**Hand-over note: visit to the rental firm**

The firm hires sports gear to clubs, schools and private courts. It wants a portable tennis ball launching machine: 2,400 a year. Every hirer is a beginner with it. The machines get dragged over gravel, thrown into vans and fed with tired balls.

**On court**
- Takes 160 standard balls, 65.4 to 68.6 mm across and 58 g each.
- Throws from one baseline to the other, 23.77 m, at 30 to 120 km/h with new balls.
- A ball every 2 to 6 s. An empty feed or a wedged ball must not end the session.
- Aims 10 to 30 degrees upward, with topspin or backspin, all set by the player from the far end. Sideways aim is set by placing the machine.
- Once it is switched off, no further ball may be fed.

**Moving and storing**
- One adult pulls it. At most 27 kg without balls, with the grip at least 900 mm high.
- People will lift it by the handle with all the balls in: 330 N.
- Standing ready, at most 460 mm wide and 660 mm long, with the loading rim no higher than 870 mm so that children can fill it.
- The van racks take 620 x 450 x 600 mm. Loose parts may travel beside it.

**Power and surroundings**
- 230 V mains, 120 W rated, through the firm's own IEC 60320 C14 cords, or a 12 V battery. Exposed metal on the mains side is earthed.
- Dry courts only, but full of felt dust. A shower before someone fetches the cover must not leave water standing inside.

**Our side**

We make sports equipment and assemble by hand. We have no machine for balancing fast-turning parts, so any such work goes out.

The designer's answer:

**What the shot asks for**

At 120 km/h a 58 g ball carries ½ × 0.058 × 33.3² = 32 J. Hired machines see soft balls and worn surfaces, so I size for 140 km/h, or 44 J. The shot's momentum is then 0.058 × 38.9 = 2.3 N s, and the machine must take that recoil every time. The other large load is the lift of 330 N at the grip.

**Two stacked wheels, squeezing hard**

A plain air barrel gives no control of spin. Two wheels side by side would spin the ball sideways. Stacked wheels with separate speeds give topspin or backspin, so I stack them.

The wheels are 125 mm across and the gap is 40 mm. A 66 mm ball is squeezed by 26 mm along 96 mm of its way. At 15 N/mm and a friction of 0.9, both treads together give 2 × 0.9 × 15 × 1,640 mm² = 44 J. A gentler 50 mm gap between the same wheels gives about 22 J, or 100 km/h, which misses the target.

At 6,600 rpm the rim runs at 155 km/h. Allowing 7% for slowing and 3% for slip leaves 140. Each wheel sits directly on its motor's shaft, with no belt to wear. Wheel and tread have about 0.0014 kg m². Regaining 48 rad/s at 0.06 N m takes 0.0014 × 48 / 0.06 = 1.1 s before drag, inside the 2 s interval.

The squeeze peaks at 15 × 26 = 390 N, 44 mm from the motor's face. That bends the 14 mm shaft to about 64 MPa there, and its 10 mm end to about 60 at the shoulder. Both motors bolt to one 5 mm steel plate, so the squeeze closes inside that plate.

The wheels are die-cast aluminium with a polyurethane tread, trued on the bore. They go out for balancing to 5 g mm.

**Aiming about the line of the shot**

The head pivots on an axis through the wheel gap. Recoil therefore has almost no lever on the aim, and goes through two 10 mm pins into a 4 mm steel yoke and the floor plate.

A worm gearmotor turns a crank of 21 mm throw, and a link moves an 80 mm rocker. This gives 5 to 35 degrees. The motor's 4 N m becomes 4 × 80 / 21 = 15 N m at the head in mid swing, and the self-locking worm holds the aim. The crank can turn right round without driving the head into its hard stops, which are the ends of a slot in the yoke. An optical fork marks home and an encoder counts from there.

**One ball at a time**

Balls fall into a disc with four 73 mm pockets. At 10 rpm it can feed one every 1.5 s. If the whole load of 91 N rested on the disc at a friction of 0.5 and a mean radius of 75 mm, it would need 3.4 N m. The gearmotor is rated at 4.

Sprung wire arms stir the heap and give way to a wedged ball. The motor's driver can also reverse. A sensor below the drop hole sees an empty pocket, and the disc moves on.

From the hole, a sloping deflector sends the ball back, clear of the upper wheel, into a chute on the head. The chute's arc still falls at 35 degrees of aim until the ball meets the lower tread, which pulls it in.

**160 balls over a narrow waist**

The balls fill 24 litres solid, or about 40 packed at 60%. The waist over the feeder is 308 by 290 mm and 443 mm high. Even with square corners, a straight bin on it, filled level, would need about 448 mm more and end at 891 mm, above the 870 limit. So the hopper flares to about 410 mm wide, and its highest lip is at 787 mm.

**Moulded skins, steel inside**

I could hang the launcher in the shell, but then opening the shell would disturb the aim. Instead a floor plate, a deck, four angle uprights and two side plates form a frame that holds the launcher and its aim with the shell off. The floor plate, deck and side plates are 2 mm sheet, laser cut and folded where needed, so they need no dedicated tools.

The hopper, shell and base have double curves and are wanted 2,400 times a year, which suits injection moulding. Walls are about 3 mm, mostly with 1 degree of draft or more. The shell and hopper are PC-ABS, the base ABS. The base and the shell, which enclose the electrics, are V0 grades.

Rain passes the drop hole and leaves by seven 8 mm drains. A raised tower in the feed well keeps it off the gearmotor. Two 200 mm wheels at the back roll over gravel, and two rubber feet stand in front.

**A handle in three tubes**

The fixed tubes end at 426 mm, where the deck can still hold them, and are 342 mm long. Guide and plug take 50 mm of that, so a single sliding stage could rise by 292 mm. Even if packed at the rack's limit of 600 mm, its grip would end at 892, short of 900. Two stages travel 275 and 240 mm and bring the grip from 517 to about 1,030 mm.

A button in the grip frees the upper stage for daily use. Two snap buttons free the lower one, for packing with the hopper off. The tubes are extruded aluminium running in nylon guides.

**Two rails behind one switch**

Mains reaches only the inlet and a potted 12 V supply. The supply's 16.7 A just covers the peaks of drives, electronics and two brake relays, 2 × 6.1 + 2 × 2 + 0.1 + 2 × 0.15 = 16.6 A. That leaves no room for the current limits' tolerance, so the 6.1 A must be set lower to suit. The switch's two poles feed separate rails for launching and for control. With a single rail, the coasting wheels could keep the feeder alive after switching off.

Left to coast, the wheels would also stay dangerous for longer. So each launch motor needs a changeover relay on the board, not in the model yet, held in by the control rail. At switch-off it will drop out and short the motor, which brakes its wheel. On the launch rail, the turning wheels could hold the relays in.

The wheel motors' leads hang in a slack loop near the pitch axis. The other leads to the control board, and the supply's 12 V lead, cross the side plates through grommets. A steel box keeps the panel's wiring away from the balls.

**Assembly and service**

Yoke, head and link go on the floor plate first, then uprights, deck and side plates. The frame drops into the base, and axle and wheels follow. The shell comes down over it, then panel, feed disc, arms, handle and hopper. The hopper lifts off without tools. The panel comes away on two plugs.

**Where it stands against the brief**

The model that follows still lacks the higher lip, the guard, the inlet's hood, the brake relays, the diode, the hand sensor, the stop button, the board's cover and the warning label called for here, and all nine must be made before its release.

- **160 balls:** missed, as they fit only when heaped. The top balls stand about 65 mm above the front lip and may roll off on rough ground. The lip must rise until 160 balls of 68.6 mm lie below it; how far has to be worked out, within 870 mm and with the stowed grip in reach.
- **30 to 120 km/h:** calculated at 140 for the top; both ends to be tested. Soft balls and worn treads eat into the reserve.
- **23.77 m:** at 30 degrees and without drag this needs 59 km/h; to be tested. Slower balls land short, at 30 km/h after about 6 m: will the firm accept that?
- **Interval:** 1.5 s at the fastest for the 2 asked, met. Longer intervals come from slowing the feeder. It skips empty pockets and backs off from a wedged ball; both are to be tested with tired balls.
- **Aim and spin:** 5 to 35 degrees for the 10 to 30 asked, met; both spins, from a radio remote whose range is to be tested.
- **Mass:** 24 kg before the nine missing items are added. They have 3 kg to share, so the machine must be weighed with them.
- **Standing size:** about 410 x 590 mm of 460 x 660, rim 787 of 870 before it is raised, grip about 1,030 for at least 900; met.
- **Packed size:** about 550 x 400 x 517 mm of 620 x 450 x 600 with the hopper off, met. Packed or standing, guard and hood may add 70 mm to the length at most.
- **330 N lift:** the grip sees about 34 MPa of the 100 or so that its moist nylon bears, and the middle guides' catches 15 of about 40. The handle's rivets, pins, pegs and standoffs and the frame's lugs are still to be pull-tested.
- **120 W:** about 104 W on average at 12 V in a fast drill, an estimate to be tested. The supply's loss comes on top, so it must be at least 104 / 120 = 87% efficient. Short peaks reach 199 W.
- **C14 cord, 12 V battery, earthing:** provided; earth and insulation are tested on every machine.
- **Switching off:** feeding stops, met. Once the relays are in, the shorted motors brake the wheels; how soon they stop, and whether a ball already in the chute still flies, has to be tested. Safety at the window is missed, as it lets a hand reach the turning wheels. A guard swinging with the head must close the window around the ball's path; its shape has to be worked out, clear of treads and shell at every aim. The opening left for the ball will still admit a child's arm, and the treads run less than 100 mm behind the window. There is no separate emergency stop either. Both stay open: a sensor that stops the wheels before a hand gets there has to be worked out, and a stop button added on the shell. If the cord is pulled with the switch on, the rails stay joined, and the turning wheels can hold the relays in and keep the feeder alive; a diode in the launch rail must block their current. A warning label beside the window, which the model does not show, tells hirers to stop the machine by its switch, and to keep children from the front until the wheels rest.
- **Rain and dust:** it has drains but is not sealed; whether any water stays inside is to be tested. The launch motors' bearings are shielded; the board has no cover and needs one.
- **Recoil:** whether the feet creep on a smooth court is to be tested; if they do, the wheels need a brake.

The supply stays live while the cord is plugged in, even with the switch off. Rain could then reach live contacts, so safety in a shower is missed. The inlet needs a hood that keeps it splash-proof (IPX4) with the cord in, to be proved by a spray test. Its shape has to be worked out around the firm's cord and clear of the fuse; the switch, 1 mm above the inlet, must move up to make room and stay free to the hand.

design.py (build123d, millimetres) builds the pieces and their assembly, and ends with product, the parts list, where each made piece names the folder of its shop programs. Its other words: bodies: what moves as one, the first standing still; joins: how the copies of a body hold; joints: a tree, each at 0 in the pose drawn; stops: copies that meet at the end of a range; loops: pins that close a linkage; followers: pushed along until they touch; springs: their two ends; cables: drawn only; order: each copy with the way it comes from, and how far; show: about six seconds of the product at work; carries: the load of its use; yearly: how many are made in a year; spec: the ratings, loads, sizes and flows of such a product; drives: what moves each axis; tools: tool points with their payload. Part 1 of 3:

FILE: design.py
"""Portable two-wheel tennis ball machine. The ball leaves toward -y."""
from functools import cache
from math import acos, atan2, cos, degrees, hypot, radians, sin, sqrt, tan

from build123d import *


# ---- Skin: a row is (half width, y of the front, y of the widest line, fullness in front, fullness behind)
WALL, BODY_WALL = 3, 3.3
DRAFT = 1
WAIST_Z, NECK_TOP, BULGE_Z = 443, 478, 496
WAIST = (154, -136, 34, 2.1, 2.8)
WAIST_BACK, BASE_BACK, HOPPER_BACK = 154, 163, 156  # the flat back of each moulding
BODY_FLAT, HOPPER_FLAT = 70, 118  # its half width
BODY_LEAN, HOPPER_LEAN = 3, 2  # and its slope
BASE_ROW, BASE_ROW_Z = (194, -342, -74, 2.8, 2.9), 90
BODY_ROWS = {90: (192, -346, -100, 2.6, 3.0), 210: (189, -287, -68, 2.6, 2.9), 330: (180, -216, -18, 2.3, 2.7), WAIST_Z: WAIST}
HOPPER_ROWS = {490: (162, -138, 16, 2.1, 2.1), 580: (182, -225, 4, 2.1, 2.7), 680: (193, -313, -12, 2.1, 2.8), 770: (203, -374, -19, 2.1, 2.7)}
# Style lines: heights at even steps round one side, from the nose to the flat back
SKIRT_EDGE = (96, 96, 96, 98, 103, 117, 154, 208, 240, 246, 243, 241, 240)
HOPPER_LIP = (787, 783, 768, 752, 749, 750, 717, 699, 694, 693, 692, 693, 706)
# Ridges: (middle line, height of the flank, step outward going away from the waist); flanks lean 1 deg or more
BODY_RIDGES = (((406, 403, 394, 382, 371, 361, 355, 351, 349, 349, 349, 349, 349), (14, 20, 24), (-2, -3, -2, -1, 0)),
               ((383, 373, 333, 273, 240, 236, 251, 278, 299, 310, 313, 313, 313), (13, 17, 13), (6, 7, 6.5, 4, 0)))
HOPPER_RIDGES = (((520, 521, 527, 537, 548, 560, 570, 575, 576, 576, 576, 576, 576), (20, 27, 31), (-4, -4, -1.5, -0.5, 0)),
                 ((566, 571, 596, 645, 683, 684, 651, 631, 624, 622, 620, 618, 618), (13, 16, 17), (5, 5, 6, 5, 0)))
SKIRT_H, SKIRT_BLEND, SKIRT_LAP, SKIRT_GAP = 16, 11, 14, 0.3
LIP_H, LIP_BLEND, LIP_STEP = 19, 10, (4, 4, 4, 4, 0)
STATIONS = 36
AROUND = range(STATIONS + 1)

# ---- Body shell
WINDOW_Z, WINDOW_HALF_H, WINDOW_HALF_W, WINDOW_FULL, WINDOW_TAPER = 243, 104, 95, 2.4, 0.08
SPIGOT_PLAY = 0.4  # hopper's neck on the shell
FEED_Y, WELL_R, WELL_Z, WELL_EDGE, FUNNEL_SLOPE = 10, 116, 395, 452, 20
TOWER_R, TOWER_TOP = 21, 438  # in the well: it carries the feeder's bush and keeps rain off the gearmotor
PANEL_Z, PANEL_H, PANEL_LAP = 316, 97, 13
PANEL_BOTTOM, PANEL_TOP = 98, 82  # the panel and its four screws come out between the handle's tubes

# ---- Hopper
SLOTS, SLOT_H, SLOT_FULL = ((625, 92, 6), (583, 112, 9), (545, 132, 12)), 16, 3  # for each: its height, its length and the rise of its ends
NICHE_Z, NICHE_BACK, NICHE_HALF, NICHE_ROOT, NICHE_BEAD, NICHE_STEP = 526, 203, 104, 114, 9, 2.5
# A ball against the bay's back has its centre 6 mm in front of the handle's slot, so it rolls down the floor into the hopper
NICHE_SLOPE, NICHE_SLOT = 29, (158, 25)

# ---- Base
BASE_Z, BASE_ROUND = 48, 8
BELLY_Z, BELLY_W, BELLY_FRONT, BELLY_BACK, BELLY_DRAFT = 21, 196, -280, -70, 20
ARCH, ARCH_ROUNDS, ARCH_X = ((-130, 40), (-26, 62), (-14, 221), (260, 221)), (55, 105), 124  # wheel well, seen from the side
NOTCH_STATIONS, NOTCH_W, NOTCH_TOPS, NOTCH_DEEP = (13.4, 11.35, 9.3), 36, (86, 78, 72), 11
EDGE_STATIONS, EDGE_SCREW_H = (6.2, 18.1, 33), 7  # the shell's screws
RIB_H, RIB_T, RIB_X, RIB_YS = 4, 2, 105, (-20, 65, 125)
BASE_SCREWS = [(side * x, y) for x, y in ((88, -45), (88, 90), (135, -210)) for side in (-1, 1)]
FEET, FOOT_TOP, FOOT_BOTTOM, FOOT_WEB = [(-56, -155), (56, -155)], 38, 30, 8  # under the belly
BELLY_ROUND, BELLY_EDGE = 50, 9
DRAIN_D, BELLY_DRAINS, FLOOR_DRAINS = 8, [(side * 30, y) for y in (-245, -125) for side in (-1, 1)], [(0, y) for y in (22, 95, 145)]  # one in each bay of the ribs

# ---- Transport wheels
AXLE_Y, AXLE_D, WHEEL_D, WHEEL_X, TYRE_W = 100, 12, 200, 158, 44
AXLE_Z = WHEEL_D / 2
RIM_R, RIM_W, RIM_T, BEAD_W, BEAD_H = 80, 42, 4, 4, 1
SPOKES, SPOKE_W, SPOKE_Z, BOSS_R, NAVE_D, NAVE_IN, NAVE_OUT, NAVE_BORE = 10, 13, 20, 26, 19, 23, 24, AXLE_D + 0.3
NAVE_RIB = 1.8  # one to each spoke, inside the boss
TREAD_BLOCKS, TREAD_GAP, TREAD_DEEP, TYRE_RING = 32, 7, 4.5, 0.8
AXLE_HALF, AXLE_THREAD, AXLE_SPACER = WHEEL_X + NAVE_OUT + 0.3, 16, 9.5

# ---- Frame
SHEET, PLATE, THICK = 2, 4, 5  # the first two are bent to a radius of their thickness; the third takes M5 threads
FLOOR_Z = BASE_Z + WALL + RIB_H
FLOOR_TOP = FLOOR_Z + SHEET
FRAME_X, FRAME_FRONT, FRAME_BACK = 114, -80, 137
FLOOR_FRONT, FLOOR_WING, FLOOR_SLOT, FLOOR_FLANGE = -232, 152, (-36, 52, -116), 118
FLOOR_TOE, FLOOR_RELIEF, FLOOR_ROUND = -150, (8, 5), 10  # the flanges run on past the yoke as far as the feet, and end in a round relief (width, depth)
ANGLE, ANGLE_T, ANGLE_GAUGE = 25, 5, 14
UPRIGHT_Z0, UPRIGHT_Z1, UPRIGHT_ENDS, UPRIGHT_PLATE = 63, 381, (12, 38), (66, 136)  # holes, measured from either end
UPRIGHT_YS = (FRAME_FRONT + ANGLE_GAUGE, FRAME_BACK - ANGLE_GAUGE)
FLOOR_HOLES = [(y, UPRIGHT_Z0 + h) for y in UPRIGHT_YS for h in UPRIGHT_ENDS]
DECK_HOLES = [(y, UPRIGHT_Z1 - h) for y in UPRIGHT_YS for h in UPRIGHT_ENDS]
SIDE_HOLES = [(y, UPRIGHT_Z1 - h) for y in UPRIGHT_YS for h in UPRIGHT_PLATE]
SIDE_Y, SIDE_Z, SIDE_H = (FRAME_FRONT + FRAME_BACK) / 2, UPRIGHT_Z1 - sum(UPRIGHT_PLATE) / 2, 100
GROMMET_Z, GROMMET_D, GROMMET_BORE, GROMMET_TAB = 347, 25.4, 20.6, 18
WELL_PAD = 3
DECK_TOP = WELL_Z - WALL - WELL_PAD
DECK_Z, DECK_FRONT, DECK_SKIRT = DECK_TOP - SHEET, -118, 333
LEAD_IN = 0.4
CLEAR = {3: 3.4, 4: 4.5, 5: 5.5, 6: 6.6}
CLINCH_HOLE, DECK_NUT_HOLE, STANDOFF_HOLE, INSERT_HOLE = 6.4, 5.4, 4.2, 5.5

# ---- Launch head: its own origin is the wheels' gap, y runs back along the line of the shot
PITCH_Y, PITCH_Z, PITCH, PITCH_LOW, PITCH_HIGH = -170, 181, 8, 5, 35
LAUNCH_D, LAUNCH_W, LAUNCH_TREAD = 125, 50, 7
LAUNCH_GAP = 40
LAUNCH_ZS = ((LAUNCH_D + LAUNCH_GAP) / 2, -(LAUNCH_D + LAUNCH_GAP) / 2)
LAUNCH_RIM, LAUNCH_WEB, LAUNCH_HUB_D, LAUNCH_HUB_L = 5.5, 5, 22, 30
MOTOR_D, MOTOR_L, MOTOR_PCD, MOTOR_PILOT, MOTOR_SHAFT, KEY_W, KEY_L, KEY_DEEP = 63, 85, 45, 25, 10, 3, 20, 1.4
HEAD_X, MOTOR_LOBE, TIE_LOBE = 39, 46, 11
CHUTE_Y, CHUTE_Z, CHUTE_R, CHUTE_NOSE, OUTER_TAIL, INNER_TAIL = -126, 241, 300, 33, 72, 73
TIE_TURNS, TIE_L, TIE_HOLE = (39, 52, 66), 100, 5.2  # the ties are studs, fast in the motor plate
CRESTS = ((186, 116, 11), (76, 100, 16))  # the cheeks' crests keep a bouncing ball in
HOOD_Y, HOOD_ZS, HOOD_FLANGE, HOOD_SCREWS = 68, (-40, 28), 46, [(54, -28), (54, 0)]  # from the upper wheel's axis; keeps a bouncing ball off that wheel's back
HOOD_LEAN = PITCH_HIGH  # upright at the steepest aim, so that no falling ball lands on its edge
RAIL_INNER, RAIL_OUTER, RAIL_BACK, TIE_OFF, RAIL_SPACER = 33, 24, 52, 43, 14  # from that path
PIVOT_D, BUSH_D, CHEEK_X, PIVOT_SCREW, PIN_BORE, PIN_HEAD = 10, 14, 52, 6, 6.2, (14, 2)
PIVOT_PLAY = 0.1  # pressing the bush takes 0.03 of it and the pin's zinc 0.01
HEAD_PLAY, PIN_PLAY = 0.7, 1  # a side; the powder coats of the stack take 0.5 of the first
YOKE_FRONT, YOKE_BACK, YOKE_TAB, YOKE_TAB_X = -108, -32, (-20, 68), -80
YOKE_RELIEF = 8  # the gap between cheek and tab ends in a full round, this far past the cheek's bend
YOKE_SCREWS = [(-30, -92), (30, -92), (-30, -44), (30, -44), (-45, 40)]
ROCKER, THROW, LINK_L, LINK_W, LINK_X, LINK_BORE, SLEEVE_D, SLEEVE_BORE = 80, 21, 175, 16, -60, 8, 12, 5.1
SWING = (PITCH_HIGH - PITCH_LOW) / 2
CRANK_Y, CRANK_Z = PITCH_Y + LINK_L, PITCH_Z - ROCKER * cos(radians(SWING))
CRANK_R, CRANK_NOTCH_W, CRANK_NOTCH_R = 38, 6, 31
GEAR_BOX, GEAR_HOLES = (40, 58, 30), [(x, y) for x in (-14, 14) for y in (-14, 26)]  # worm gearmotor with an encoder
GEAR_NOSE, GEAR_SHOULDER, GEAR_SHAFT, GEAR_FLAT, GEAR_SHAFT_L, CRANK_SPACER = 20, 4, 8, 3, 12.8, 8
CRANK_X = YOKE_TAB_X + CRANK_SPACER
FORK_R, SENSOR_HOLES = 45, (-10, 10)

# ---- Feeder
BALL_D, POCKETS, POCKET_D, POCKET_R, DROP_D = 66, 4, 73, 70, 80
DROP_Y = FEED_Y - POCKET_R
DISC_R, DISC_Z, DISC_H, DISC_WALL, VANE_H = 113, WELL_Z + 7.5, 40, 2.5, 17  # tilted and bent by the balls, its pockets still clear the well's screws
POST_D, POST_Z, POST_L, POST_SET, POST_PIN, POST_ARMS, POST_GRUB = 24, DECK_Z + GEAR_SHOULDER, 97, 7, 25, 87, 6
FEED_BUSH, FEED_FLANGE, HUB_PLAY = (32, 36, 16), (40, 2), 0.2  # the disc's hub runs in it and its plate on the flange; the gearmotor only turns it
# Arms and separator give way to a wedged ball: an arm springs back on its coil, and the separator is fast at one end only
ARM_D, ARM_ROOT, ARM_STEM, COIL_R, COIL_TURNS, COIL_PITCH = 2.5, 1.5, 24.5, 10, 4, 2.8
ARM_PATH = (14, (45, 22), 10, (-85, 20), 8)  # straights, and bends as (angle, radius)
SEPARATOR_D, SEPARATOR_AT, SEPARATOR_Z, SEPARATOR_L = 2, (-105, -65), 466, 200
HAIRPIN_L, HAIRPIN_R, HAIRPIN_TURN = 20, 3.2, 115  # the separator's foot lies round two screws
WELL_SCREWS = [(x * 74, FEED_Y + y * 74) for x in (-1, 1) for y in (-1, 1)]
DEFLECTOR_X, DEFLECTOR_TOP, DEFLECTOR_SLOPE, DEFLECTOR_L, DEFLECTOR_FLANGE = 47, (-112, 353), 45, 76, (-104, -14)
DEFLECTOR_SCREWS = [(x, y) for x in (-61, 61) for y in (-94, -26)]
DEFLECTOR_LIP, DEFLECTOR_TIP = 21, (7, 240)  # its cheeks reach down beside the head's at every aim
BAFFLE_Y, BAFFLE_ZS, EYE_Z, EYE_STAND = 15, (306, 350), 358, 4

# ---- Handle: a tube is (width, depth, wall, corner)
# The grip's button frees the upper stage, which stows with the grip above the hopper's rim; two snap buttons free the lower, for packing with the hopper off
HANDLE_X, HANDLE_Y = 64, 186
OUTER, MIDDLE, INNER = (28, 25, 1.2, 3), (23, 20, 1.2, 2.5), (18, 15, 1, 2)
FLUTE_X, FLUTE_W, FLUTE_DEEP = 5.5, 1.6, 0.4  # along the inner tube's faces
OUTER_Z, OUTER_TOP, MIDDLE_TOP, GRIP_Z = 84, 426, 704, 990
GUIDE_L, GUIDE_LIP, PLUG_FOOT, PLUG_SPIGOT, PLUG_BORE_Z, PLUG_PIN = 30, 3, 20, 18, -14, (-3, 9)
MIDDLE_Z, INNER_Z = OUTER_TOP - GUIDE_L, MIDDLE_TOP - GUIDE_L
LOWER_TRAVEL, UPPER_TRAVEL = MIDDLE_TOP - OUTER_TOP - GUIDE_LIP, INNER_Z - PLUG_FOOT - MIDDLE_Z - PLUG_SPIGOT
CLAMP_H, CLAMP_T, CLAMP_GAP, CLAMP_SCREW_X, CLAMP_SPACER = 38, 3.5, 0.25, 38, 35
PEG_D, PEG_L, PEG_HOLE, PEG_OFF = 6, 2.2, 6.2, 10  # the clamps' pegs pass the outer tube; the upper ones also pin its guide
CLAMP_ZS = (OUTER_Z + CLAMP_H / 2, OUTER_TOP - CLAMP_H / 2)
PEG_ZS = (CLAMP_ZS[0] - PEG_OFF, CLAMP_ZS[1] + PEG_OFF)
LUG_Y = HANDLE_Y - CLAMP_GAP - CLAMP_T - CLAMP_SPACER  # the frame's rear lugs
GRIP_W, GRIP_D, GRIP_LEG, GRIP_UNDER, GRIP_H, GRIP_ARCH, GRIP_T, GRIP_SPIGOT = 149, 19, 20, 14, 36, 208, 2, 32
GRIP_RIVETS, CAP_T, CAP_ROUND, BUTTON_L, BUTTON_W, BUTTON_TOP = (11, 23), 2.5, 1.5, 40, 10, 42
WIRE_D, WIRE_OFF, WIRE_TOP, WIRE_BEND, WIRE_POINT, WIRE_TRAVEL = 4, 3.7, 23.5, 8, 1.8, 2.1
# The lock pins stand 1.2 in the tube's wall and their ramps are 2.5 long, so a wire 0.3 off its length still frees them and is lifted again
LOCK_AF, LOCK_NOSE, LOCK_TAIL, LOCK_EYE, LOCK_SINK, LOCK_BITE = 7, 5, 1.5, 4.2, 1.2, 0.7
SNAP_D, SNAP_NOSE, SNAP_TAIL, SNAP_PROUD, SNAP_RAMP, SNAP_TRAVEL, FINGER_R = 7.6, 6, 3, 2.2, 1.6, 3.6, 8  # pressed flush, its ramp takes it the rest of the way
SPRING_D, SPRING_WIRE = 5.6, 0.6
DETENT_BORE, DETENT_HOLE, LOCK_BORE, WIRE_HOLE, RIVET_HOLE = SNAP_D + 0.4, SNAP_NOSE + 0.3, LOCK_AF + 0.4, WIRE_D + 0.2, 3.1
DETENT_ZS = [MIDDLE_Z + PLUG_BORE_Z - drop for drop in (0, LOWER_TRAVEL)]
ROLL_PIN, ROLL_PIN_HOLE, CATCH_D, CATCH_Z, CATCH_BITE, TONGUE_W = 3, 2.9, 8, -14, 0.8, 10

# ---- Power panel (across and up, seen from behind) and electronics
PANEL_T = 1.5
PANEL_SCREWS = [(side * u, v) for u, v in ((35, 42.5), (42.5, -42.5)) for side in (-1, 1)]
SWITCH_AT, LAMP_AT, INLET_AT, FUSE_AT, JACK_AT, EARTH_AT = (0, 16), (27, 34), (-22.5, -15.5), (6, -20), (28, -20), (-26, 22)
SWITCH_CUT, INLET_CUT, LAMP_D, SOCKET_D = (30, 22), (27.5, 31.5), 6, 12  # the inlet is an IEC 60320 C14 with a fuse drawer
# A steel box under the deck shuts the panel's wiring off from the ball's path
BOX_X, BOX_FRONT, BOX_Z, BOX_GAP, BOX_LIP, BOX_LIP_YS = 62, 109, 248, 2, 22, (115, 137)
BOX_SCREWS = [(side * 76, sum(BOX_LIP_YS) / 2) for side in (-1, 1)]
GLAND_AT, GLAND_D, HARNESS_AT, HARNESS_CUT = (144, 268), 12, (-42, 345), (26, 12)
FRAME_EARTH = (44, 126)  # stud under the deck, in the box
CLIP_REACH, CLIP_FOOT, CLIP_D = 12, 2.4, 10  # cable clips on the uprights
SUPPLY, SUPPLY_HOLES, SUPPLY_SHIFT = (176, 58, 40), (-60, 60), 16
ANTENNA_AT, ANTENNA_FOOT, ANTENNA_L = (-112, -190), (28, 22), 173  # a quarter wave, on the side away from the launch motors
BOARD, BOARD_T, BOARD_CORNER, BOARD_STAND = (140, 90), 1.6, 3, 10
BOARD_HOLES = [(u * 65, v * 40) for u in (-1, 1) for v in (-1, 1)]
PLUGS = {"launch": (58, -16), "control": (60, 16), "pitch": (38, 36), "feed": (14, 36), "fork": (-27, 36), "ball": (-44, 36), "antenna": (-60, 2), "upper wheel": (-50, -28), "lower wheel": (-12, -28)}


def slope(angle):
    return tan(radians(angle))


def smooth(xs, ys, x):
    """A smooth curve through the given values, straight beyond its ends."""
    last = len(xs) - 1
    rate = lambda i: (ys[min(i + 1, last)] - ys[max(i - 1, 0)]) / (xs[min(i + 1, last)] - xs[max(i - 1, 0)])
    if not xs[0] < x < xs[last]:
        end = 0 if x <= xs[0] else last
        return ys[end] + rate(end) * (x - xs[end])
    i = sum(x > v for v in xs) - 1
    h = xs[i + 1] - xs[i]
    t = (x - xs[i]) / h
    return (1 + 2 * t) * (1 - t) ** 2 * ys[i] + t * (1 - t) ** 2 * h * rate(i) + t * t * (3 - 2 * t) * ys[i + 1] + t * t * (t - 1) * h * rate(i + 1)


def line(values, k):
    """A style line's value at station k."""
    return smooth(range(-1, len(values) + 1), (values[1], *values, values[-2]), k * (len(values) - 1) / STATIONS)


def plan(row, flat, back, k):
    """Point and outward normal of a level section at station k."""
    half, front, mid, nose, tail = row
    turn = radians(180 * k / STATIONS)
    length, n, flat = (mid - front, nose, 0) if 2 * k < STATIONS else (back - mid, tail, flat)
    reach = (abs(sin(turn)) ** n + abs(cos(turn)) ** n) ** (-1 / n)
    u, v = reach * abs(sin(turn)), reach * cos(turn)
    normal = Vector(u ** (n - 1) / (half - flat), (-1 if v > 0 else 1) * abs(v) ** (n - 1) / length)
    return Vector(flat + (half - flat) * u, mid - length * v), normal.normalized()


def form(rows, flat, back):
    """A flowing surface through rows: its point at station k and height z, standing out by out, and inset by wall."""
    def level(k, z):
        return plan([smooth(list(rows), column, z) for column in zip(*rows.values())], flat, back(z), k)

    def point(k, z, out=0.0, wall=0.0):
        spot, normal = level(k, z)
        lean = (level(k, z + 1)[0] - spot).dot(normal)
        return spot + normal * (out - wall * hypot(1, lean)) + Vector(0, 0, z)
    return point


def body_back(z):
    return WAIST_BACK + (WAIST_Z - z) * slope(BODY_LEAN)


def hopper_back(z):
    return HOPPER_BACK + (z - min(HOPPER_ROWS)) * slope(HOPPER_LEAN)


def base_back(z):
    return BASE_BACK + (z - BASE_ROW_Z) * slope(DRAFT)


on_body = form(BODY_ROWS, BODY_FLAT, body_back)
on_hopper = form(HOPPER_ROWS, HOPPER_FLAT, hopper_back)


def on_waist(k, z, out=0.0):
    spot, normal = plan(WAIST, BODY_FLAT, WAIST_BACK, k)
    return spot + normal * out + Vector(0, 0, z)


def on_base(k, z, out=0.0):
    spot, normal = plan(BASE_ROW, BODY_FLAT, BASE_BACK, k)
    return spot + normal * (out + (z - BASE_ROW_Z) * slope(DRAFT)) + Vector(0, 0, z)


def above_edge(k, distance):
    """Height of a line that runs parallel to the skirt's edge."""
    a, b = max(k - 1, 0), min(k + 1, STATIONS)
    climb = (line(SKIRT_EDGE, b) - line(SKIRT_EDGE, a)) / (on_base(b, 0) - on_base(a, 0)).length
    return line(SKIRT_EDGE, k) + distance * hypot(1, climb)


def on_skirt(k, z, wall=0.0):
    """The shell's skirt, which laps over the base."""
    return on_base(k, z, SKIRT_GAP + WALL - wall + (above_edge(k, SKIRT_LAP) - z) * 2 * slope(DRAFT))


def ring(point):
    return [point(k) for k in AROUND]


def level(points, z):
    return [Vector(p.X, p.Y, z) for p in points]


def shrunk(points, factor):
    return [Vector(p.X * factor, p.Y * factor, p.Z) for p in points]


def panel(surface, start, end, outs, wall, count):
    """Rings from one line to the next; between two different outs they make a ridge's S-shaped flank."""
    def point(k, t):
        return surface(k, start[k] + (end[k] - start[k]) * t, outs[0][k] + (outs[1][k] - outs[0][k]) * t * t * (3 - 2 * t), wall)
    return [ring(lambda k: point(k, i / (count - 1))) for i in range(count)]


def ridged(surface, first, ridges, last, wall):
    """Panels and flanks from the line first to the line last; gives the bands and how far the last panel stands out."""
    way, bands, out = (1 if last[0] > first[0] else -1), [], [0] * len(first)
    for middle, height, step in ridges:
        near, far = (ring(lambda k: line(middle, k) + way * (side * line(height, k) / 2 + wall * line(step, k) / line(height, k))) for side in (-1, 1))
        stepped = ring(lambda k: out[k] + line(step, k))
        bands += [panel(surface, first, near, (out, out), wall, 5), panel(surface, near, far, (out, stepped), wall, 4)]
        first, out = far, stepped
    return [*bands, panel(surface, first, last, (out, out), wall, 5)], out


def shoulder(start, end):
    """A round shoulder that leaves the ring start outward and reaches the ring end upright."""
    def point(a, b, t):
        across = t * (1.6 - 0.6 * t)
        return Vector(a.X + (b.X - a.X) * across, a.Y + (b.Y - a.Y) * across, a.Z + (b.Z - a.Z) * t * (0.7 + 0.3 * t))
    return [start, *([point(a, b, t) for a, b in zip(start, end)] for t in (1 / 3, 2 / 3)), end]


def skin(*bands):
    """A solid lofted band by band through rings (one side each, mirrored here); its first and last ring are level."""
    def wire(half):
        points = [Vector(-p.X, p.Y, p.Z) for p in half[:0:-1]] + half
        way = Vector(half[-1].X - half[-2].X, 0, 0)
        return Wire([Edge.make_spline(points, [way, way], parameters=list(range(len(points))), scale=False), Edge.make_line(points[-1], points[0])])
    faces = [face for band in bands for face in Shell.make_loft([wire(r) for r in band], ruled=len(band) == 2).faces()]
    return Solid(Shell([Face(wire(bands[0][0])), *faces, Face(wire(bands[-1][-1]))]))


def steps(*rings):
    return [[a, b] for a, b in zip(rings, rings[1:])]


def closed_off(edge, z):
    """Bands that close a wavy edge: inward, then on to a level ring."""
    inside = shrunk(edge, 0.9)
    return steps(edge, inside, level(inside, z))


@cache
def shell_bands(wall=0):
    """The body shell from its spigot down to the skirt's edge: outside, or inside with a wall."""
    waist_z, spigot = WAIST_Z - wall * 1.2, -WALL - SPIGOT_PLAY - wall
    bands, _ = ridged(on_body, [waist_z] * len(AROUND), BODY_RIDGES, ring(lambda k: above_edge(k, SKIRT_H + SKIRT_BLEND - wall / 3)), wall and BODY_WALL)
    top = ring(lambda k: on_waist(k, NECK_TOP + 10, spigot - (NECK_TOP + 10 - WAIST_Z) * slope(DRAFT)))
    skirt = ring(lambda k: on_skirt(k, above_edge(k, SKIRT_H - wall / 3), wall))
    edge = ring(lambda k: on_skirt(k, above_edge(k, -wall), wall))
    return [*steps(top, ring(lambda k: on_waist(k, waist_z, spigot)), bands[0][0]), *bands, shoulder(bands[-1][-1], skirt), [skirt, edge]]


@cache
def hopper_bands(wall=0):
    """The hopper from its neck up to the lip: outside, or inside with a wall."""
    neck = [ring(lambda k: on_waist(k, z, (z - WAIST_Z) * slope(DRAFT) - wall)) for z in (WAIST_Z - wall, NECK_TOP + wall / 2)]
    bands, out = ridged(on_hopper, [BULGE_Z + wall / 3] * len(AROUND), HOPPER_RIDGES, ring(lambda k: line(HOPPER_LIP, k) - LIP_H - LIP_BLEND + wall / 3), wall)
    bead = ring(lambda k: on_hopper(k, line(HOPPER_LIP, k) - LIP_H + wall / 3, out[k] + line(LIP_STEP, k), wall))
    lip = ring(lambda k: on_hopper(k, bead[k].Z, out[k] + line(LIP_STEP, k) + (line(HOPPER_LIP, k) + wall - bead[k].Z) * slope(HOPPER_LEAN), wall))
    lip = ring(lambda k: Vector(lip[k].X, lip[k].Y, line(HOPPER_LIP, k) + wall))
    return [neck, shoulder(neck[1], bands[0][0]), *bands, shoulder(bands[-1][-1], bead), [bead, lip]]


@cache
def base_bands(wall=0):
    """The base from its floor up to its top edge: outside, or inside with a wall."""
    r = BASE_ROUND - wall
    heel = [ring(lambda k: on_base(k, BASE_Z + BASE_ROUND - r * cos(radians(a)), r * sin(radians(a)) - BASE_ROUND)) for a in (15, 37, 59, 81)]
    heel[0] = level(heel[0], BASE_Z + wall)
    return [heel, [heel[-1], ring(lambda k: on_base(k, above_edge(k, SKIRT_LAP + wall), -wall))]]


# ---- Ways of sketching and placing
X, Y, Z = Vector(1, 0, 0), Vector(0, 1, 0), Vector(0, 0, 1)
SIDES = (-1, 1)
ON_FACE = (Align.CENTER, Align.CENTER, Align.MIN)


def across(y):
    """A plane with x and z as its axes; its normal points forward."""
    return Plane.XZ.offset(-y)


def facing(point, way):
    return Plane(origin=point, z_dir=way).location


def turned(*profile):
    """A half section (radius, z) revolved about z."""
    with BuildPart() as part:
        with BuildSketch(Plane.XZ):
            with BuildLine():
                Polyline(*profile, close=True)
            make_face()
        revolve(axis=Axis.Z)
    return part.part


def outline(*corners, radius=0):
    with BuildSketch() as sketch:
        with BuildLine():
            Polyline(*corners, close=True)
        make_face()
        if radius:
            fillet(sketch.vertices(), radius)
    return sketch.sketch


def lobes(*circles):
    """The outline that a band takes round circles (x, y, radius), listed anticlockwise."""
    ways = [degrees(atan2(b[1] - a[1], b[0] - a[0]) - acos((a[2] - b[2]) / hypot(b[0] - a[0], b[1] - a[1]))) for a, b in zip(circles, (*circles[1:], circles[0]))]
    rim = lambda c, angle: Vector(c[0], c[1]) + X.rotate(Axis.Z, angle) * c[2]
    with BuildSketch() as sketch:
        with BuildLine():
            for i, circle in enumerate(circles):
                ThreePointArc(rim(circle, ways[i - 1]), rim(circle, ways[i - 1] + (ways[i] - ways[i - 1]) % 360 / 2), rim(circle, ways[i]))
                Line(rim(circle, ways[i]), rim(circles[(i + 1) % len(circles)], ways[i]))
        make_face()
    return sketch.sketch


def bent(t, *middle):
    """Section of a sheet of thickness t along a line of square corners, each bent to an inside radius t."""
    points = [Vector(p) for p in middle]
    lefts = [Z.cross(b - a).normalized() for a, b in zip(points, points[1:])]
    shifts = [lefts[0], *(a + b for a, b in zip(lefts, lefts[1:])), lefts[-1]]
    with BuildSketch() as sketch:
        add(outline(*(p + s * t / 2 for p, s in zip(points, shifts)), *(p - s * t / 2 for p, s in zip(points[::-1], shifts[::-1]))))
        for corner, before, after, shift in zip(points[1:-1], lefts, lefts[1:], shifts[1:]):
            inward = shift * before.cross(after).Z * t / 2
            fillet(sketch.vertices().sort_by_distance(corner + inward)[0], t)
            fillet(sketch.vertices().sort_by_distance(corner - inward)[0], 2 * t)
    return sketch.sketch


def prism(plane, sketch, depth, draft=0):
    with BuildPart() as part:
        with BuildSketch(plane):
            add(sketch)
        extrude(amount=depth, taper=draft)
    return part.part


def taper(size, z0, z1, corner=0, draft=DRAFT, at=(0, 0)):
    """A block of that size at z0, which narrows by its draft on the way to z1."""
    with BuildPart() as part:
        for z in (z0, z1):
            less = abs(z - z0) * slope(draft)
            with BuildSketch(Plane.XY.offset(z)), Locations(at):
                RectangleRounded(size[0] - 2 * less, size[1] - 2 * less, corner - less) if corner else Rectangle(size[0] - 2 * less, size[1] - 2 * less)
        loft(ruled=True)
    return part.part


def bores(plane, places, d, depth=400):
    """Holes of diameter d square to a plane, reaching depth to both sides of it."""
    return [Solid.make_cylinder(d / 2, 2 * depth, Plane(plane.from_local_coords((*p, -depth)), plane.x_dir, plane.z_dir)) for p in places]


def wire(d, start, heading, path):
    """Round wire bent in the xy plane: straights, and bends to the left as (angle, radius)."""
    with BuildPart() as part:
        with BuildLine() as centre:
            here, way = Vector(start), heading
            for step in path:
                leg = JernArc(here, way, step[1], step[0]) if isinstance(step, tuple) else Line(here, here + way * step)
                here, way = leg @ 1, leg % 1
        with BuildSketch(Plane(origin=start, z_dir=heading)):
            Circle(d / 2)
        sweep(path=centre.line)
    return part.part


# ---- Body shell
BACK_WALL = Plane((0, body_back(PANEL_Z), PANEL_Z), x_dir=-X, z_dir=Y.rotate(Axis.X, BODY_LEAN))
WELL = Pos(0, FEED_Y)
HAIRPIN = X.rotate(Axis.Z, HAIRPIN_TURN)
SEPARATOR_POSTS = [tuple(Vector(SEPARATOR_AT) + HAIRPIN * along)[:2] for along in (0, HAIRPIN_L)]


def edge_screws(surface):
    """Where the shell's edge screws pass through a surface, square to the skirt."""
    for k in EDGE_STATIONS:
        z = above_edge(k, EDGE_SCREW_H)
        along = on_skirt(min(k + 0.1, STATIONS), z) - on_skirt(k - 0.1, z)
        way = along.cross(Z).normalized()
        spot = on_skirt(k, z) + way * (surface(k, z) - on_skirt(k, z)).dot(way)
        for side in SIDES:
            yield Plane(origin=(side * spot.X, spot.Y, z), z_dir=(side * way.X, way.Y, 0))


def well(wall):
    """The feed well and its funnel."""
    r, floor, reach = WELL_R + wall, WELL_Z - wall, 120
    edge = (r + (WELL_EDGE - WELL_Z) * slope(DRAFT), WELL_EDGE - wall * 0.7)
    with BuildPart() as part:
        add(turned((0, floor), (r, floor), edge, (edge[0] + reach, edge[1] + reach * slope(FUNNEL_SLOPE)), (0, edge[1] + reach * slope(FUNNEL_SLOPE))))
        fillet([e for e in part.edges().filter_by(GeomType.CIRCLE) if e.radius < edge[0] + 1], 3 + wall / 4)
    return WELL * part.part


def tower():
    """The boss in the middle of the well."""
    high = TOWER_TOP - WELL_Z + 1
    return WELL * Solid.make_cone(TOWER_R + high * slope(0.55), TOWER_R, high, Plane((0, 0, WELL_Z - 1)))


def shell_room():
    """The room inside the shell."""
    bands = shell_bands(WALL)
    with BuildPart() as room:
        add(skin(*bands, [bands[-1][-1], level(bands[-1][-1], BASE_Z - 10)]))
        add(well(WALL), mode=Mode.SUBTRACT)
        add([Solid.make_cone(5, 5.5, WELL_PAD + 1, Plane((x, y, DECK_TOP))) for x, y in WELL_SCREWS], mode=Mode.SUBTRACT)
    return room.part


def shell_top(body):
    """A solid body with the well sunk into it, the tower in the well, and the separator's posts on its funnel."""
    with BuildPart() as part:
        add(body)
        add(well(0), mode=Mode.SUBTRACT)
        add(tower())
        add([Solid.make_cone(4.7, 4.4, SEPARATOR_Z - WELL_EDGE, Plane((x, y, WELL_EDGE))) for x, y in SEPARATOR_POSTS])
        add([Solid.make_cylinder(1.35, 12, Plane((x, y, SEPARATOR_Z - 11))) for x, y in SEPARATOR_POSTS], mode=Mode.SUBTRACT)
    return part.part


def oval(y, z, half_w, half_h, full, wider_below=0.0, rise=0):
    """An oval seen from the front, with ends that may curve upward."""
    spots = []
    for turn in (radians(15 * i) for i in range(24)):
        reach = (abs(sin(turn)) ** full + abs(cos(turn)) ** full) ** (-1 / full)
        u, v = reach * sin(turn), reach * cos(turn)
        spots.append((half_w * u * (1 - wider_below * v), y, z + half_h * v + rise * u * u))
    return Wire([Edge.make_spline(spots, periodic=True, parameters=list(range(len(spots) + 1)))])


def window():
    """The shooting window, drafted toward the front."""
    grown = [(y, (on_body(0, WINDOW_Z).Y + 20 - y) * slope(DRAFT)) for y in (-175, -450)]
    return Solid.make_loft([oval(y, WINDOW_Z, WINDOW_HALF_W + grow, WINDOW_HALF_H + grow, WINDOW_FULL, WINDOW_TAPER) for y, grow in grown], ruled=True)


def panel_outline(inset=0):
    top, bottom, half = PANEL_TOP / 2 - inset, PANEL_BOTTOM / 2 - inset, PANEL_H / 2 - inset
    return outline((-bottom, -half), (bottom, -half), (top, half), (-top, half), radius=5)


def panel_opening():
    """Behind the power panel, with its corners left for the inserts."""
    top, bottom, half = PANEL_TOP / 2 - 5, PANEL_BOTTOM / 2 - 6, PANEL_H / 2 - 6
    side = [(bottom - PANEL_LAP, -half), (bottom - 1, PANEL_LAP - half), (top + 1, half - PANEL_LAP), (top - PANEL_LAP + 2, half)]
    return prism(Plane((0, BACK_WALL.origin.Y - 10, PANEL_Z), x_dir=-X, z_dir=Y), outline(*side, *((-u, v) for u, v in side[::-1])), 110, -DRAFT)


def shell_holes():
    """Drilled after moulding: (face, diameter, depth)."""
    return [*((plane, CLEAR[4], WALL) for plane in edge_screws(on_skirt)),
            *((Plane(BACK_WALL.from_local_coords(p), z_dir=BACK_WALL.z_dir), INSERT_HOLE, WALL) for p in PANEL_SCREWS),
            *((Plane((side * CLAMP_SCREW_X, body_back(CLAMP_ZS[1]), CLAMP_ZS[1]), z_dir=Y), 13, WALL) for side in SIDES),
            (Plane((0, FEED_Y, TOWER_TOP)), FEED_BUSH[1], TOWER_TOP - WELL_Z + WALL)]


def floor_holes():
    """The drop hole and the screw holes in the well's floor."""
    return [Solid.make_cylinder(DROP_D / 2, WALL + 1, Plane((0, DROP_Y, WELL_Z - WALL))),
            *(Solid.make_cylinder(CLEAR[4] / 2, WELL_Z - DECK_TOP + 1, Plane((x, y, DECK_TOP))) for x, y in WELL_SCREWS)]


def drilled(holes):
    return [bores(plane.offset(-depth / 2), [(0, 0)], d, depth / 2 + 1.5)[0] for plane, d, depth in holes]


def make_body_shell():
    bands = shell_bands()
    with BuildPart() as shell:
        add(shell_top(skin(*bands, *closed_off(bands[-1][-1], BASE_Z))))
        add(shell_room(), mode=Mode.SUBTRACT)
        add([window(), panel_opening(), *floor_holes(), *drilled(shell_holes())], mode=Mode.SUBTRACT)
    return shell.part


# ---- Hopper
def niche(wall, above=0):
    """The bay at the hopper's back in which the handle stands, with a sloping floor and a bead round its rim."""
    bead = HOPPER_LIP[-1] - NICHE_BEAD + wall / 2
    with BuildPart() as part:
        for z, step in ((min(HOPPER_ROWS), 0), (bead - 2 * NICHE_STEP, 0), (bead, NICHE_STEP), (HOPPER_LIP[-1] + wall + above, NICHE_STEP)):
            grow, root = (z - NICHE_Z) * slope(DRAFT) - wall, hopper_back(z) - WALL / 2 - 2 * wall
            half, back = NICHE_HALF + grow + step, NICHE_BACK + grow + step
            with BuildSketch(Plane.XY.offset(z)) as section:
                add(outline((-NICHE_ROOT - grow, root), (NICHE_ROOT + grow, root), (half, back), (-half, back)))
                fillet(section.vertices().group_by(Axis.Y)[-1], 12 - wall)
        loft(ruled=True)
        split(bisect_by=Plane((0, NICHE_BACK, NICHE_Z), z_dir=Z.rotate(Axis.X, NICHE_SLOPE)).offset(wall))
    return part.part


def handle_slot():
    """In the bay's floor: the hopper lifts off over the grip."""
    return taper(NICHE_SLOT, BULGE_Z, NICHE_Z + 10, 4, -0.55, (0, HANDLE_Y))


def hopper_room():
    bands = hopper_bands(WALL)
    with BuildPart() as room:
        add(skin(*bands, [bands[-1][-1], level(bands[-1][-1], HOPPER_LIP[0] + 40)]))
        add(niche(WALL))
    return room.part


def slots():
    """The three slots in the hopper's front, drafted forward."""
    for z, length, rise in SLOTS:
        nose = on_hopper(0, z).Y
        grown = [(y, (nose - y) * slope(DRAFT)) for y in (nose + 50, -470)]
        yield Solid.make_loft([oval(y, z, length / 2 + grow, SLOT_H / 2 + grow, SLOT_FULL, rise=rise) for y, grow in grown], ruled=True)


def make_hopper():
    bands = hopper_bands()
    with BuildPart() as hopper:
        add(skin(*bands, *closed_off(bands[-1][-1], HOPPER_LIP[0] + 30)))
        add(niche(0))
        add(hopper_room(), mode=Mode.SUBTRACT)
        add([*slots(), handle_slot()], mode=Mode.SUBTRACT)
    return hopper.part


# ---- Base
def belly(wall):
    size = (BELLY_W - 2 * wall / cos(radians(BELLY_DRAFT)), BELLY_BACK - BELLY_FRONT - 2 * wall / cos(radians(BELLY_DRAFT)))
    more = 2 * (1 + wall) * slope(BELLY_DRAFT)
    with BuildPart() as part:
        add(taper((size[0] + more, size[1] + more), BASE_Z + 1 + wall, BELLY_Z + wall, BELLY_ROUND - wall + more / 2, BELLY_DRAFT, (0, (BELLY_FRONT + BELLY_BACK) / 2)))
        fillet(part.edges().group_by(Axis.Z)[0], BELLY_EDGE - wall)
    return part.part


def recesses(wall):
    """The wheel well and the three notches of one side."""
    with BuildPart() as arch:
        with BuildSketch(Plane.YZ.offset(ARCH_X - 10)) as side:
            add(outline(*ARCH, (ARCH[-1][0], 0), (ARCH[0][0], 0)))
            for corner, radius in zip(ARCH[1:3], ARCH_ROUNDS):
                fillet(side.vertices().sort_by_distance((*corner, 0))[0], radius)
            if wall:
                offset(amount=wall)
        extrude(amount=120)
        split(bisect_by=Plane((ARCH_X - wall, 0, BASE_Z), z_dir=X.rotate(Axis.Y, DRAFT)))
    yield arch.part
    for k, top in zip(NOTCH_STATIONS, NOTCH_TOPS):
        spot = on_base(k, BASE_Z - 6, -NOTCH_DEEP - wall)
        way = (on_base(k, spot.Z) - spot).normalized()
        with BuildPart() as notch:
            with BuildSketch(Plane(spot, x_dir=Z.cross(way), z_dir=way - Z * slope(4))):
                crown = NOTCH_W / 2 - 2
                add(lobes((0, top - spot.Z - crown, crown + wall), (0, -NOTCH_W / 2, NOTCH_W / 2 + 1 + wall)))
            extrude(amount=30, dir=way)
        yield notch.part


def less_recesses(body, wall):
    cuts = list(recesses(wall))
    return body.cut(*cuts).cut(*(cut.mirror(Plane.YZ) for cut in cuts))


def base_room():
    bands, floor = base_bands(WALL), BASE_Z + WALL
    with BuildPart() as room:
        add(less_recesses(skin(*bands, [bands[-1][-1], level(bands[-1][-1], 310)]), WALL))
        add(belly(WALL))
        ribs = [((RIB_T, FRAME_BACK - FLOOR_FRONT), (side * RIB_X, (FRAME_BACK + FLOOR_FRONT) / 2)) for side in SIDES] + [((2 * RIB_X, RIB_T), (0, y)) for y in RIB_YS]
        add([taper(size, floor - 1, FLOOR_Z, at=at) for size, at in ribs], mode=Mode.SUBTRACT)
        add([Solid.make_cone(6, 5.7, RIB_H + 1, Plane((x, y, floor - 1))) for x, y in BASE_SCREWS], mode=Mode.SUBTRACT)
    return room.part


def base_pins():
    """Moulded holes: for screws, and to let rain out."""
    patterns = ((BASE_SCREWS, CLEAR[5], BASE_Z, FLOOR_Z - BASE_Z), (FEET, CLEAR[5], BELLY_Z, WALL), (BELLY_DRAINS, DRAIN_D, BELLY_Z, WALL), (FLOOR_DRAINS, DRAIN_D, BASE_Z, WALL))
    return [Solid.make_cylinder(d / 2, high, Plane((x, y, z))) for places, d, z, high in patterns for x, y in places]


def base_holes():
    """Drilled after moulding: (face, diameter, depth)."""
    return [*((plane, INSERT_HOLE, WALL) for plane in edge_screws(on_base)),
            *((Plane((side * CLAMP_SCREW_X, base_back(CLAMP_ZS[0]), CLAMP_ZS[0]), z_dir=Y), 13, WALL) for side in SIDES),
            *((Plane((side * (ARCH_X + (AXLE_Z - BASE_Z) * slope(DRAFT)), AXLE_Y, AXLE_Z), z_dir=X * side), AXLE_D + 1, WALL) for side in SIDES)]


def make_base():
    bands = base_bands()
    with BuildPart() as base:
        add(less_recesses(skin(*bands, *closed_off(bands[-1][-1], 300)), 0))
        add(belly(0))
        add(base_room(), mode=Mode.SUBTRACT)
        add([*base_pins(), *drilled(base_holes())], mode=Mode.SUBTRACT)
    return base.part


def make_foot():
    with BuildPart() as foot:
        add(turned((8.5, 0), (FOOT_BOTTOM / 2, 0), (FOOT_TOP / 2, BELLY_Z), (CLEAR[5] / 2, BELLY_Z), (CLEAR[5] / 2, BELLY_Z - FOOT_WEB), (7.5, BELLY_Z - FOOT_WEB)))
        fillet(foot.edges().filter_by(GeomType.CIRCLE).group_by(Axis.Z)[0], 2)
    return foot.part


# ---- Transport wheels; z is the axle, outward
def make_wheel():
    lean, face = RIM_W / 2 * slope(DRAFT), SPOKE_Z + 2
    with BuildPart() as wheel:
        add(turned((RIM_R - RIM_T, 0), (RIM_R - RIM_T + lean, -RIM_W / 2), (RIM_R - lean, -RIM_W / 2), (RIM_R, -BEAD_W / 2), (RIM_R + BEAD_H, -1), (RIM_R + BEAD_H, 1),
                   (RIM_R, BEAD_W / 2), (RIM_R - lean, RIM_W / 2), (RIM_R - RIM_T + lean, RIM_W / 2)))
        reach = RIM_R - RIM_T / 2
        with PolarLocations((BOSS_R - 1.5 + reach) / 2, SPOKES):
            add(taper((reach - BOSS_R + 1.5, SPOKE_W + 2 * lean), 0, SPOKE_Z))
        add(turned((BOSS_R - WALL + 0.4, 0), (BOSS_R + 0.4, 0), (BOSS_R, face - 1.5), (BOSS_R - 1.5, face), (0, face), (0, face - WALL), (BOSS_R - WALL, face - WALL)))
        with PolarLocations((BOSS_R + 0.4 + RIM_R - RIM_T) / 2, SPOKES):
            add(taper((RIM_R - RIM_T - BOSS_R - 1.4, SPOKE_W - 4.4), 0, SPOKE_Z - 2.5), mode=Mode.SUBTRACT)
        add(turned((0, -NAVE_IN), (NAVE_D / 2 - 0.4, -NAVE_IN), (NAVE_D / 2, face - WALL), (NAVE_D / 2, face), (NAVE_D / 2 - 0.2, NAVE_OUT), (0, NAVE_OUT)))
        root, end = NAVE_D / 2 - 1, BOSS_R - WALL / 2
        with PolarLocations((root + end) / 2, SPOKES):
            add(taper((end - root, NAVE_RIB), SPOKE_Z, 0, draft=0.55))
        Hole(NAVE_BORE / 2)
    return wheel.part


def make_tyre():
    """Stretched onto the rim, whose bead bites into it."""
    r, half, lean = WHEEL_D / 2, TYRE_W / 2, RIM_W / 2 * slope(DRAFT)
    side = [(RIM_R - lean, RIM_W / 2), (RIM_R + 1, RIM_W / 2), (RIM_R + 2, half + TYRE_RING), (RIM_R + 4, half + TYRE_RING), (RIM_R + 5, half), (r - 5, half), (r - 1.5, half - 3), (r, half - 9)]
    with BuildPart() as tyre:
        add(turned(*side, *((a, -b) for a, b in side[::-1])))
        for way in SIDES:
            groove = outline((r + 2, way * 4), (r - TREAD_DEEP, way * 4), (r - TREAD_DEEP, way * (half - 6)), (r - 8, way * (half - 2.5)), (r - 13, way * (half - 2)), (r - 13, way * (half + 1)), (r + 2, way * (half + 1)))
            with PolarLocations(0, TREAD_BLOCKS):
                add(prism(across(TREAD_GAP / 2), groove, TREAD_GAP), mode=Mode.SUBTRACT)
    return tyre.part


def make_axle():
    with BuildPart() as axle:
        Cylinder(AXLE_D / 2, 2 * AXLE_HALF)
        for way in SIDES:
            add(facing((0, 0, way * AXLE_HALF), Z * way) * tapped(6, AXLE_THREAD), mode=Mode.SUBTRACT)
    return axle.part


def tapped(d, depth):
    """A blind tapped hole below z = 0, drilled three pitches deeper."""
    core, floor = (d - COARSE[d]) / 2, -depth - 3 * COARSE[d]
    return turned((0, 1), (d / 2, 1), (d / 2, -depth), (core, -depth), (core, floor), (0, floor - 0.6 * core))


# ---- Frame
LUG_HALF, FLANGE_FRONT = 80, FRAME_FRONT - 2


def frame_flanges(z, edge, low, front=FLANGE_FRONT):
    """A web at height z whose sides are bent to the height edge, and cut back to low between the uprights."""
    x, back = FRAME_X + SHEET / 2, FRAME_BACK + 2
    with BuildPart() as part:
        add(prism(across(back), bent(SHEET, (-x, edge), (-x, z), (x, z), (x, edge)), back - front))
        far = edge + (edge - low)
        add(prism(Plane.YZ.offset(-x - 5), outline((-44, far), (-36, low), (72, low), (80, far), radius=4), 2 * x + 10), mode=Mode.SUBTRACT)
    return part.part


def rear_lug(z, screw_z):
    """The tab at the back that carries a handle clamp."""
    y = LUG_Y - SHEET / 2
    with BuildPart() as part:
        add(prism(Plane.YZ.offset(-LUG_HALF), bent(SHEET, (FRAME_BACK, z), (y, z), (y, screw_z + 12)), 2 * LUG_HALF))
        fillet(part.edges().filter_by(Axis.Y).group_by(Axis.Z)[-1], 6)
        add(bores(across(y), [(side * CLAMP_SCREW_X, screw_z) for side in SIDES], CLINCH_HOLE), mode=Mode.SUBTRACT)
    return part.part


def make_floor_plate():
    flat, low, (left, right, end), (relief, deep) = FRAME_X - SHEET, FLOOR_TOP + 18, FLOOR_SLOT, FLOOR_RELIEF
    with BuildPart() as plate:
        add(frame_flanges(FLOOR_Z + SHEET / 2, FLOOR_FLANGE, low, FLOOR_TOE))
        add(rear_lug(FLOOR_Z + SHEET / 2, CLAMP_ZS[0]))
        with BuildSketch(Plane.YZ):  # in front of the uprights the flanges stay low
            add(outline((FLOOR_TOE, low), (FLANGE_FRONT, low), (FLANGE_FRONT, FLOOR_FLANGE), (FLOOR_TOE, FLOOR_FLANGE)))
        extrude(amount=FLOOR_WING, both=True, mode=Mode.SUBTRACT)
        fillet(plate.edges().filter_by(Axis.X).filter_by(lambda e: e.center().Y < FRAME_FRONT and abs(e.center().Z - low) < 0.1), FLOOR_ROUND)
        with BuildSketch(Plane.XY.offset(FLOOR_Z)):
            with Locations((0, FLOOR_TOE)):
                Rectangle(2 * flat, 2 * relief)
            with Locations((0, FLOOR_FRONT)):
                RectangleRounded(2 * FLOOR_WING, FLOOR_TOE - relief - FLOOR_FRONT, FLOOR_ROUND, align=(Align.CENTER, Align.MIN))
        extrude(amount=SHEET)
        with BuildSketch(Plane.XY.offset(FLOOR_Z)):
            add(outline((left, end), (left, FLOOR_FRONT - FLOOR_ROUND), (right, FLOOR_FRONT - FLOOR_ROUND), (right, end), radius=FLOOR_ROUND))
            with Locations(*((side * flat, FLOOR_TOE - relief / 2) for side in SIDES)):
                SlotOverall(2 * deep, relief)
        extrude(amount=SHEET, mode=Mode.SUBTRACT)
        fillet(plate.edges().filter_by(Axis.Z).group_by(Axis.Y)[0].filter_by(lambda e: abs(e.center().X) < flat), FLOOR_ROUND)
        add(bores(Plane.XY, BASE_SCREWS + YOKE_SCREWS, CLINCH_HOLE), mode=Mode.SUBTRACT)
        add([*bores(Plane.YZ, FLOOR_HOLES, CLEAR[5]), *bores(Plane.YZ, [(AXLE_Y, AXLE_Z)], AXLE_D + 0.3)], mode=Mode.SUBTRACT)
    return plate.part


def gear_holes(place):
    return [place * hole for hole in (*bores(Plane.XY, GEAR_HOLES, CLEAR[4], 5), *bores(Plane.XY, [(0, 0)], 14, 5))]


FEED_MOTOR = Pos(0, FEED_Y, DECK_Z)

def make_deck():
    with BuildPart() as deck:
        add(frame_flanges(DECK_Z + SHEET / 2, DECK_SKIRT, DECK_Z - 18))
        add(rear_lug(DECK_Z + SHEET / 2, CLAMP_ZS[1]))
        with BuildSketch(Plane.XY.offset(DECK_Z)) as nose:
            add(outline((-100, FRAME_FRONT), (-66, DECK_FRONT), (66, DECK_FRONT), (100, FRAME_FRONT)))
            fillet(nose.vertices().group_by(Axis.Y)[0], 20)
        extrude(amount=SHEET)
        add([*bores(Plane.XY, [(0, DROP_Y)], DROP_D + 2), *gear_holes(FEED_MOTOR), *bores(Plane.YZ, DECK_HOLES, CLEAR[5])], mode=Mode.SUBTRACT)
        add([*bores(Plane.XY, WELL_SCREWS + DEFLECTOR_SCREWS + BOX_SCREWS, DECK_NUT_HOLE), *bores(Plane.XY, [FRAME_EARTH], 4)], mode=Mode.SUBTRACT)
    return deck.part


UPRIGHT_L = UPRIGHT_Z1 - UPRIGHT_Z0
UPRIGHT_HOLES = [(ANGLE_GAUGE, side * (UPRIGHT_L / 2 - h)) for side in SIDES for h in UPRIGHT_ENDS + UPRIGHT_PLATE]


def make_upright():
    with BuildPart() as upright:
        with BuildSketch():
            add(outline((0, 0), (ANGLE, 0), (ANGLE, ANGLE_T), (ANGLE_T, ANGLE_T), (ANGLE_T, ANGLE), (0, ANGLE)))
        extrude(amount=UPRIGHT_L / 2, both=True)
        add(bores(Plane.YZ, UPRIGHT_HOLES, 5), mode=Mode.SUBTRACT)
    return upright.part


def make_side_plate():
    """One pattern of holes for the board and one for the supply, so that both sides are alike; the tab carries a grommet."""
    with BuildPart() as plate:
        with BuildSketch():
            RectangleRounded(FRAME_BACK - FRAME_FRONT, SIDE_H, 5)
            add(lobes((0, GROMMET_Z - SIDE_Z, GROMMET_TAB), (0, 0, 2 * GROMMET_TAB)))
            with Locations((0, GROMMET_Z - SIDE_Z)):
                Circle(GROMMET_D / 2 + 0.15, mode=Mode.SUBTRACT)
            for places, d in (([(y - SIDE_Y, z - SIDE_Z) for y, z in SIDE_HOLES], CLEAR[5]), (BOARD_HOLES, STANDOFF_HOLE), ([(SUPPLY_SHIFT + u, 0) for u in SUPPLY_HOLES], CLEAR[3])):
                with Locations(*places):
                    Circle(d / 2, mode=Mode.SUBTRACT)
        extrude(amount=SHEET)
    return plate.part


# ---- Launch head
def on_chute(turn, off):
    """A point (y, z) that stands off outside the ball's path, turn degrees up its arc."""
    return CHUTE_Y + (CHUTE_R + off) * sin(radians(turn)), CHUTE_Z - (CHUTE_R + off) * cos(radians(turn))


TIES = [on_chute(turn, TIE_OFF) for turn in TIE_TURNS]
ROCKER_AT = (ROCKER * sin(radians(PITCH_LOW + SWING)), -ROCKER * cos(radians(PITCH_LOW + SWING)))
MOTOR_HOLES = [(MOTOR_PCD / 2 * cos(radians(a)), MOTOR_PCD / 2 * sin(radians(a))) for a in range(45, 360, 90)]
HOOD = Pos(0, 0, LAUNCH_ZS[0]) * Rot(HOOD_LEAN, 0, 0)
HOOD_HOLES = [tuple((HOOD * Pos(0, *at)).position)[1:] for at in HOOD_SCREWS]


def holed(sketch, t, *patterns):
    """A flat piece with patterns of holes, each as (places, diameter)."""
    with BuildPart() as part:
        with BuildSketch():
            add(sketch)
            for places, d in patterns:
                with Locations(*places):
                    Circle(d / 2, mode=Mode.SUBTRACT)
        extrude(amount=t)
    return part.part


def led_in(plate, d, *heights):
    """A flat piece whose reamed holes of diameter d are chamfered on the faces at those heights."""
    with BuildPart() as part:
        add(plate)
        chamfer([e for e in part.edges().filter_by(GeomType.CIRCLE) if e.is_closed and abs(2 * e.radius - d) < 0.01 and round(e.arc_center.Z) in heights], LEAD_IN)
    return part.part


def make_motor_plate():
    upper, lower = LAUNCH_ZS
    with BuildSketch() as shape:
        add(lobes((0, upper, MOTOR_LOBE), (0, lower, MOTOR_LOBE), (*TIES[1], TIE_LOBE), (*TIES[2], TIE_LOBE)))
        add(lobes((*TIES[2], TIE_LOBE), *CRESTS))
    return holed(shape.sketch, THICK, ([(0, z) for z in LAUNCH_ZS], MOTOR_PILOT + 0.3), ([(u, z + v) for z in LAUNCH_ZS for u, v in MOTOR_HOLES], CLEAR[5]),
                 (TIES, 5), (HOOD_HOLES, 4), ([(0, 0)], PIVOT_SCREW))


def make_side_arm():
    shape = lobes((0, 0, 16), *((*at, TIE_LOBE) for at in (ROCKER_AT, *TIES)), *CRESTS)
    return holed(shape, THICK, (TIES, TIE_HOLE), ([ROCKER_AT], 5), ([(0, 0)], PIVOT_SCREW))


def make_hood():
    """A sheet behind the upper wheel, with a flange on the motor plate."""
    x, y, (low, high) = HEAD_X - SHEET / 2, HOOD_Y + SHEET / 2, HOOD_ZS
    with BuildPart() as hood:
        add(prism(Plane.XY.offset(low), bent(SHEET, (x, HOOD_FLANGE), (x, y), (SHEET - HEAD_X, y)), high - low))
        add(bores(Plane.YZ.offset(x), HOOD_SCREWS, CLEAR[4], SHEET), mode=Mode.SUBTRACT)
    return hood.part


def rail(off, tail):
    with BuildSketch() as shape:
        with BuildLine():
            for edge in (off, RAIL_BACK):
                ThreePointArc(*(on_chute(turn, edge) for turn in (CHUTE_NOSE, TIE_TURNS[1], tail)))
            for turn in (CHUTE_NOSE, tail):
                Line(on_chute(turn, off), on_chute(turn, RAIL_BACK))
        make_face()
        with Locations((0, LAUNCH_ZS[1])):
            Circle(LAUNCH_D / 2 + 5, mode=Mode.SUBTRACT)
    return holed(shape.sketch, SHEET, (TIES, CLEAR[5]))


def make_inner_rail():
    return rail(RAIL_INNER, INNER_TAIL)


def make_outer_rail():
    return rail(RAIL_OUTER, OUTER_TAIL)


RIM_OUT = LAUNCH_D / 2 - LAUNCH_TREAD
RIM_IN, WEB_CORNER = RIM_OUT - LAUNCH_RIM, 2


def launch_wheel_profile(*rim):
    """Half section: hub and web as they are cast, and the rim from the web's corner to its middle."""
    hub, web = LAUNCH_HUB_D / 2, LAUNCH_WEB / 2
    side = [(hub - 0.5, LAUNCH_HUB_L / 2), (hub, web + WEB_CORNER), (hub + WEB_CORNER, web), (RIM_IN - WEB_CORNER, web), *rim]
    return [*side, *((a, -b) for a, b in side[::-1])]


def make_launch_wheel():
    """Its rim is turned all over, true to the bore. With tread and half a key it is balanced to 5 g mm (G 6.3) by dimples in the rim's faces"""
    r, half = MOTOR_SHAFT / 2, LAUNCH_HUB_L / 2
    rim = [(RIM_IN, LAUNCH_WEB / 2 + WEB_CORNER), (RIM_IN, LAUNCH_W / 2), (RIM_OUT, LAUNCH_W / 2)]
    with BuildPart() as wheel:
        add(turned((r, half - 0.5), (r + 0.5, half), *launch_wheel_profile(*rim), (r, -half)))
        Box(r + KEY_DEEP, KEY_W, 2 * half, align=(Align.MIN, Align.CENTER, Align.CENTER), mode=Mode.SUBTRACT)  # DIN 6885 keyway
    return wheel.part


TREAD_EDGE = 1.2


def make_launch_tread():
    """Trued on the wheel's bore after moulding."""
    with BuildPart() as tread:
        Cylinder(LAUNCH_D / 2, LAUNCH_W)
        chamfer(tread.edges().filter_by(GeomType.CIRCLE), TREAD_EDGE)
        Hole(RIM_OUT)
    return tread.part


PIN_L = CHEEK_X + PLATE + PIN_PLAY - HEAD_X - THICK


@cache
def make_pivot_pin():
    """Goes through its bush from outside, and a screw clamps it on the head's plate."""
    run, bore, (head, high) = (PIVOT_D - PIVOT_PLAY) / 2, PIN_BORE / 2, PIN_HEAD
    return turned((bore, -high), (head / 2, -high), (head / 2, 0), (run, 0), (run, PIN_L - LEAD_IN), (run - LEAD_IN, PIN_L), (bore, PIN_L))


BUSH_COLLAR = CHEEK_X - HEAD_X - THICK - HEAD_PLAY


@cache
def make_pivot_bush():
    seat, bore = BUSH_D / 2 + 0.02, PIVOT_D / 2
    return turned((bore, -BUSH_COLLAR), (9, -BUSH_COLLAR), (9, 0), (seat, 0), (seat, PLATE - 0.5), (seat - 0.5, PLATE), (bore, PLATE))


PITCH_MOTOR = Plane((YOKE_TAB_X - PLATE, CRANK_Y, CRANK_Z), x_dir=Y, z_dir=X).location
FORK_SCREWS = [(CRANK_Y + FORK_R, CRANK_Z + v) for v in SENSOR_HOLES]
STOP_ANGLE = SWING + 0.5
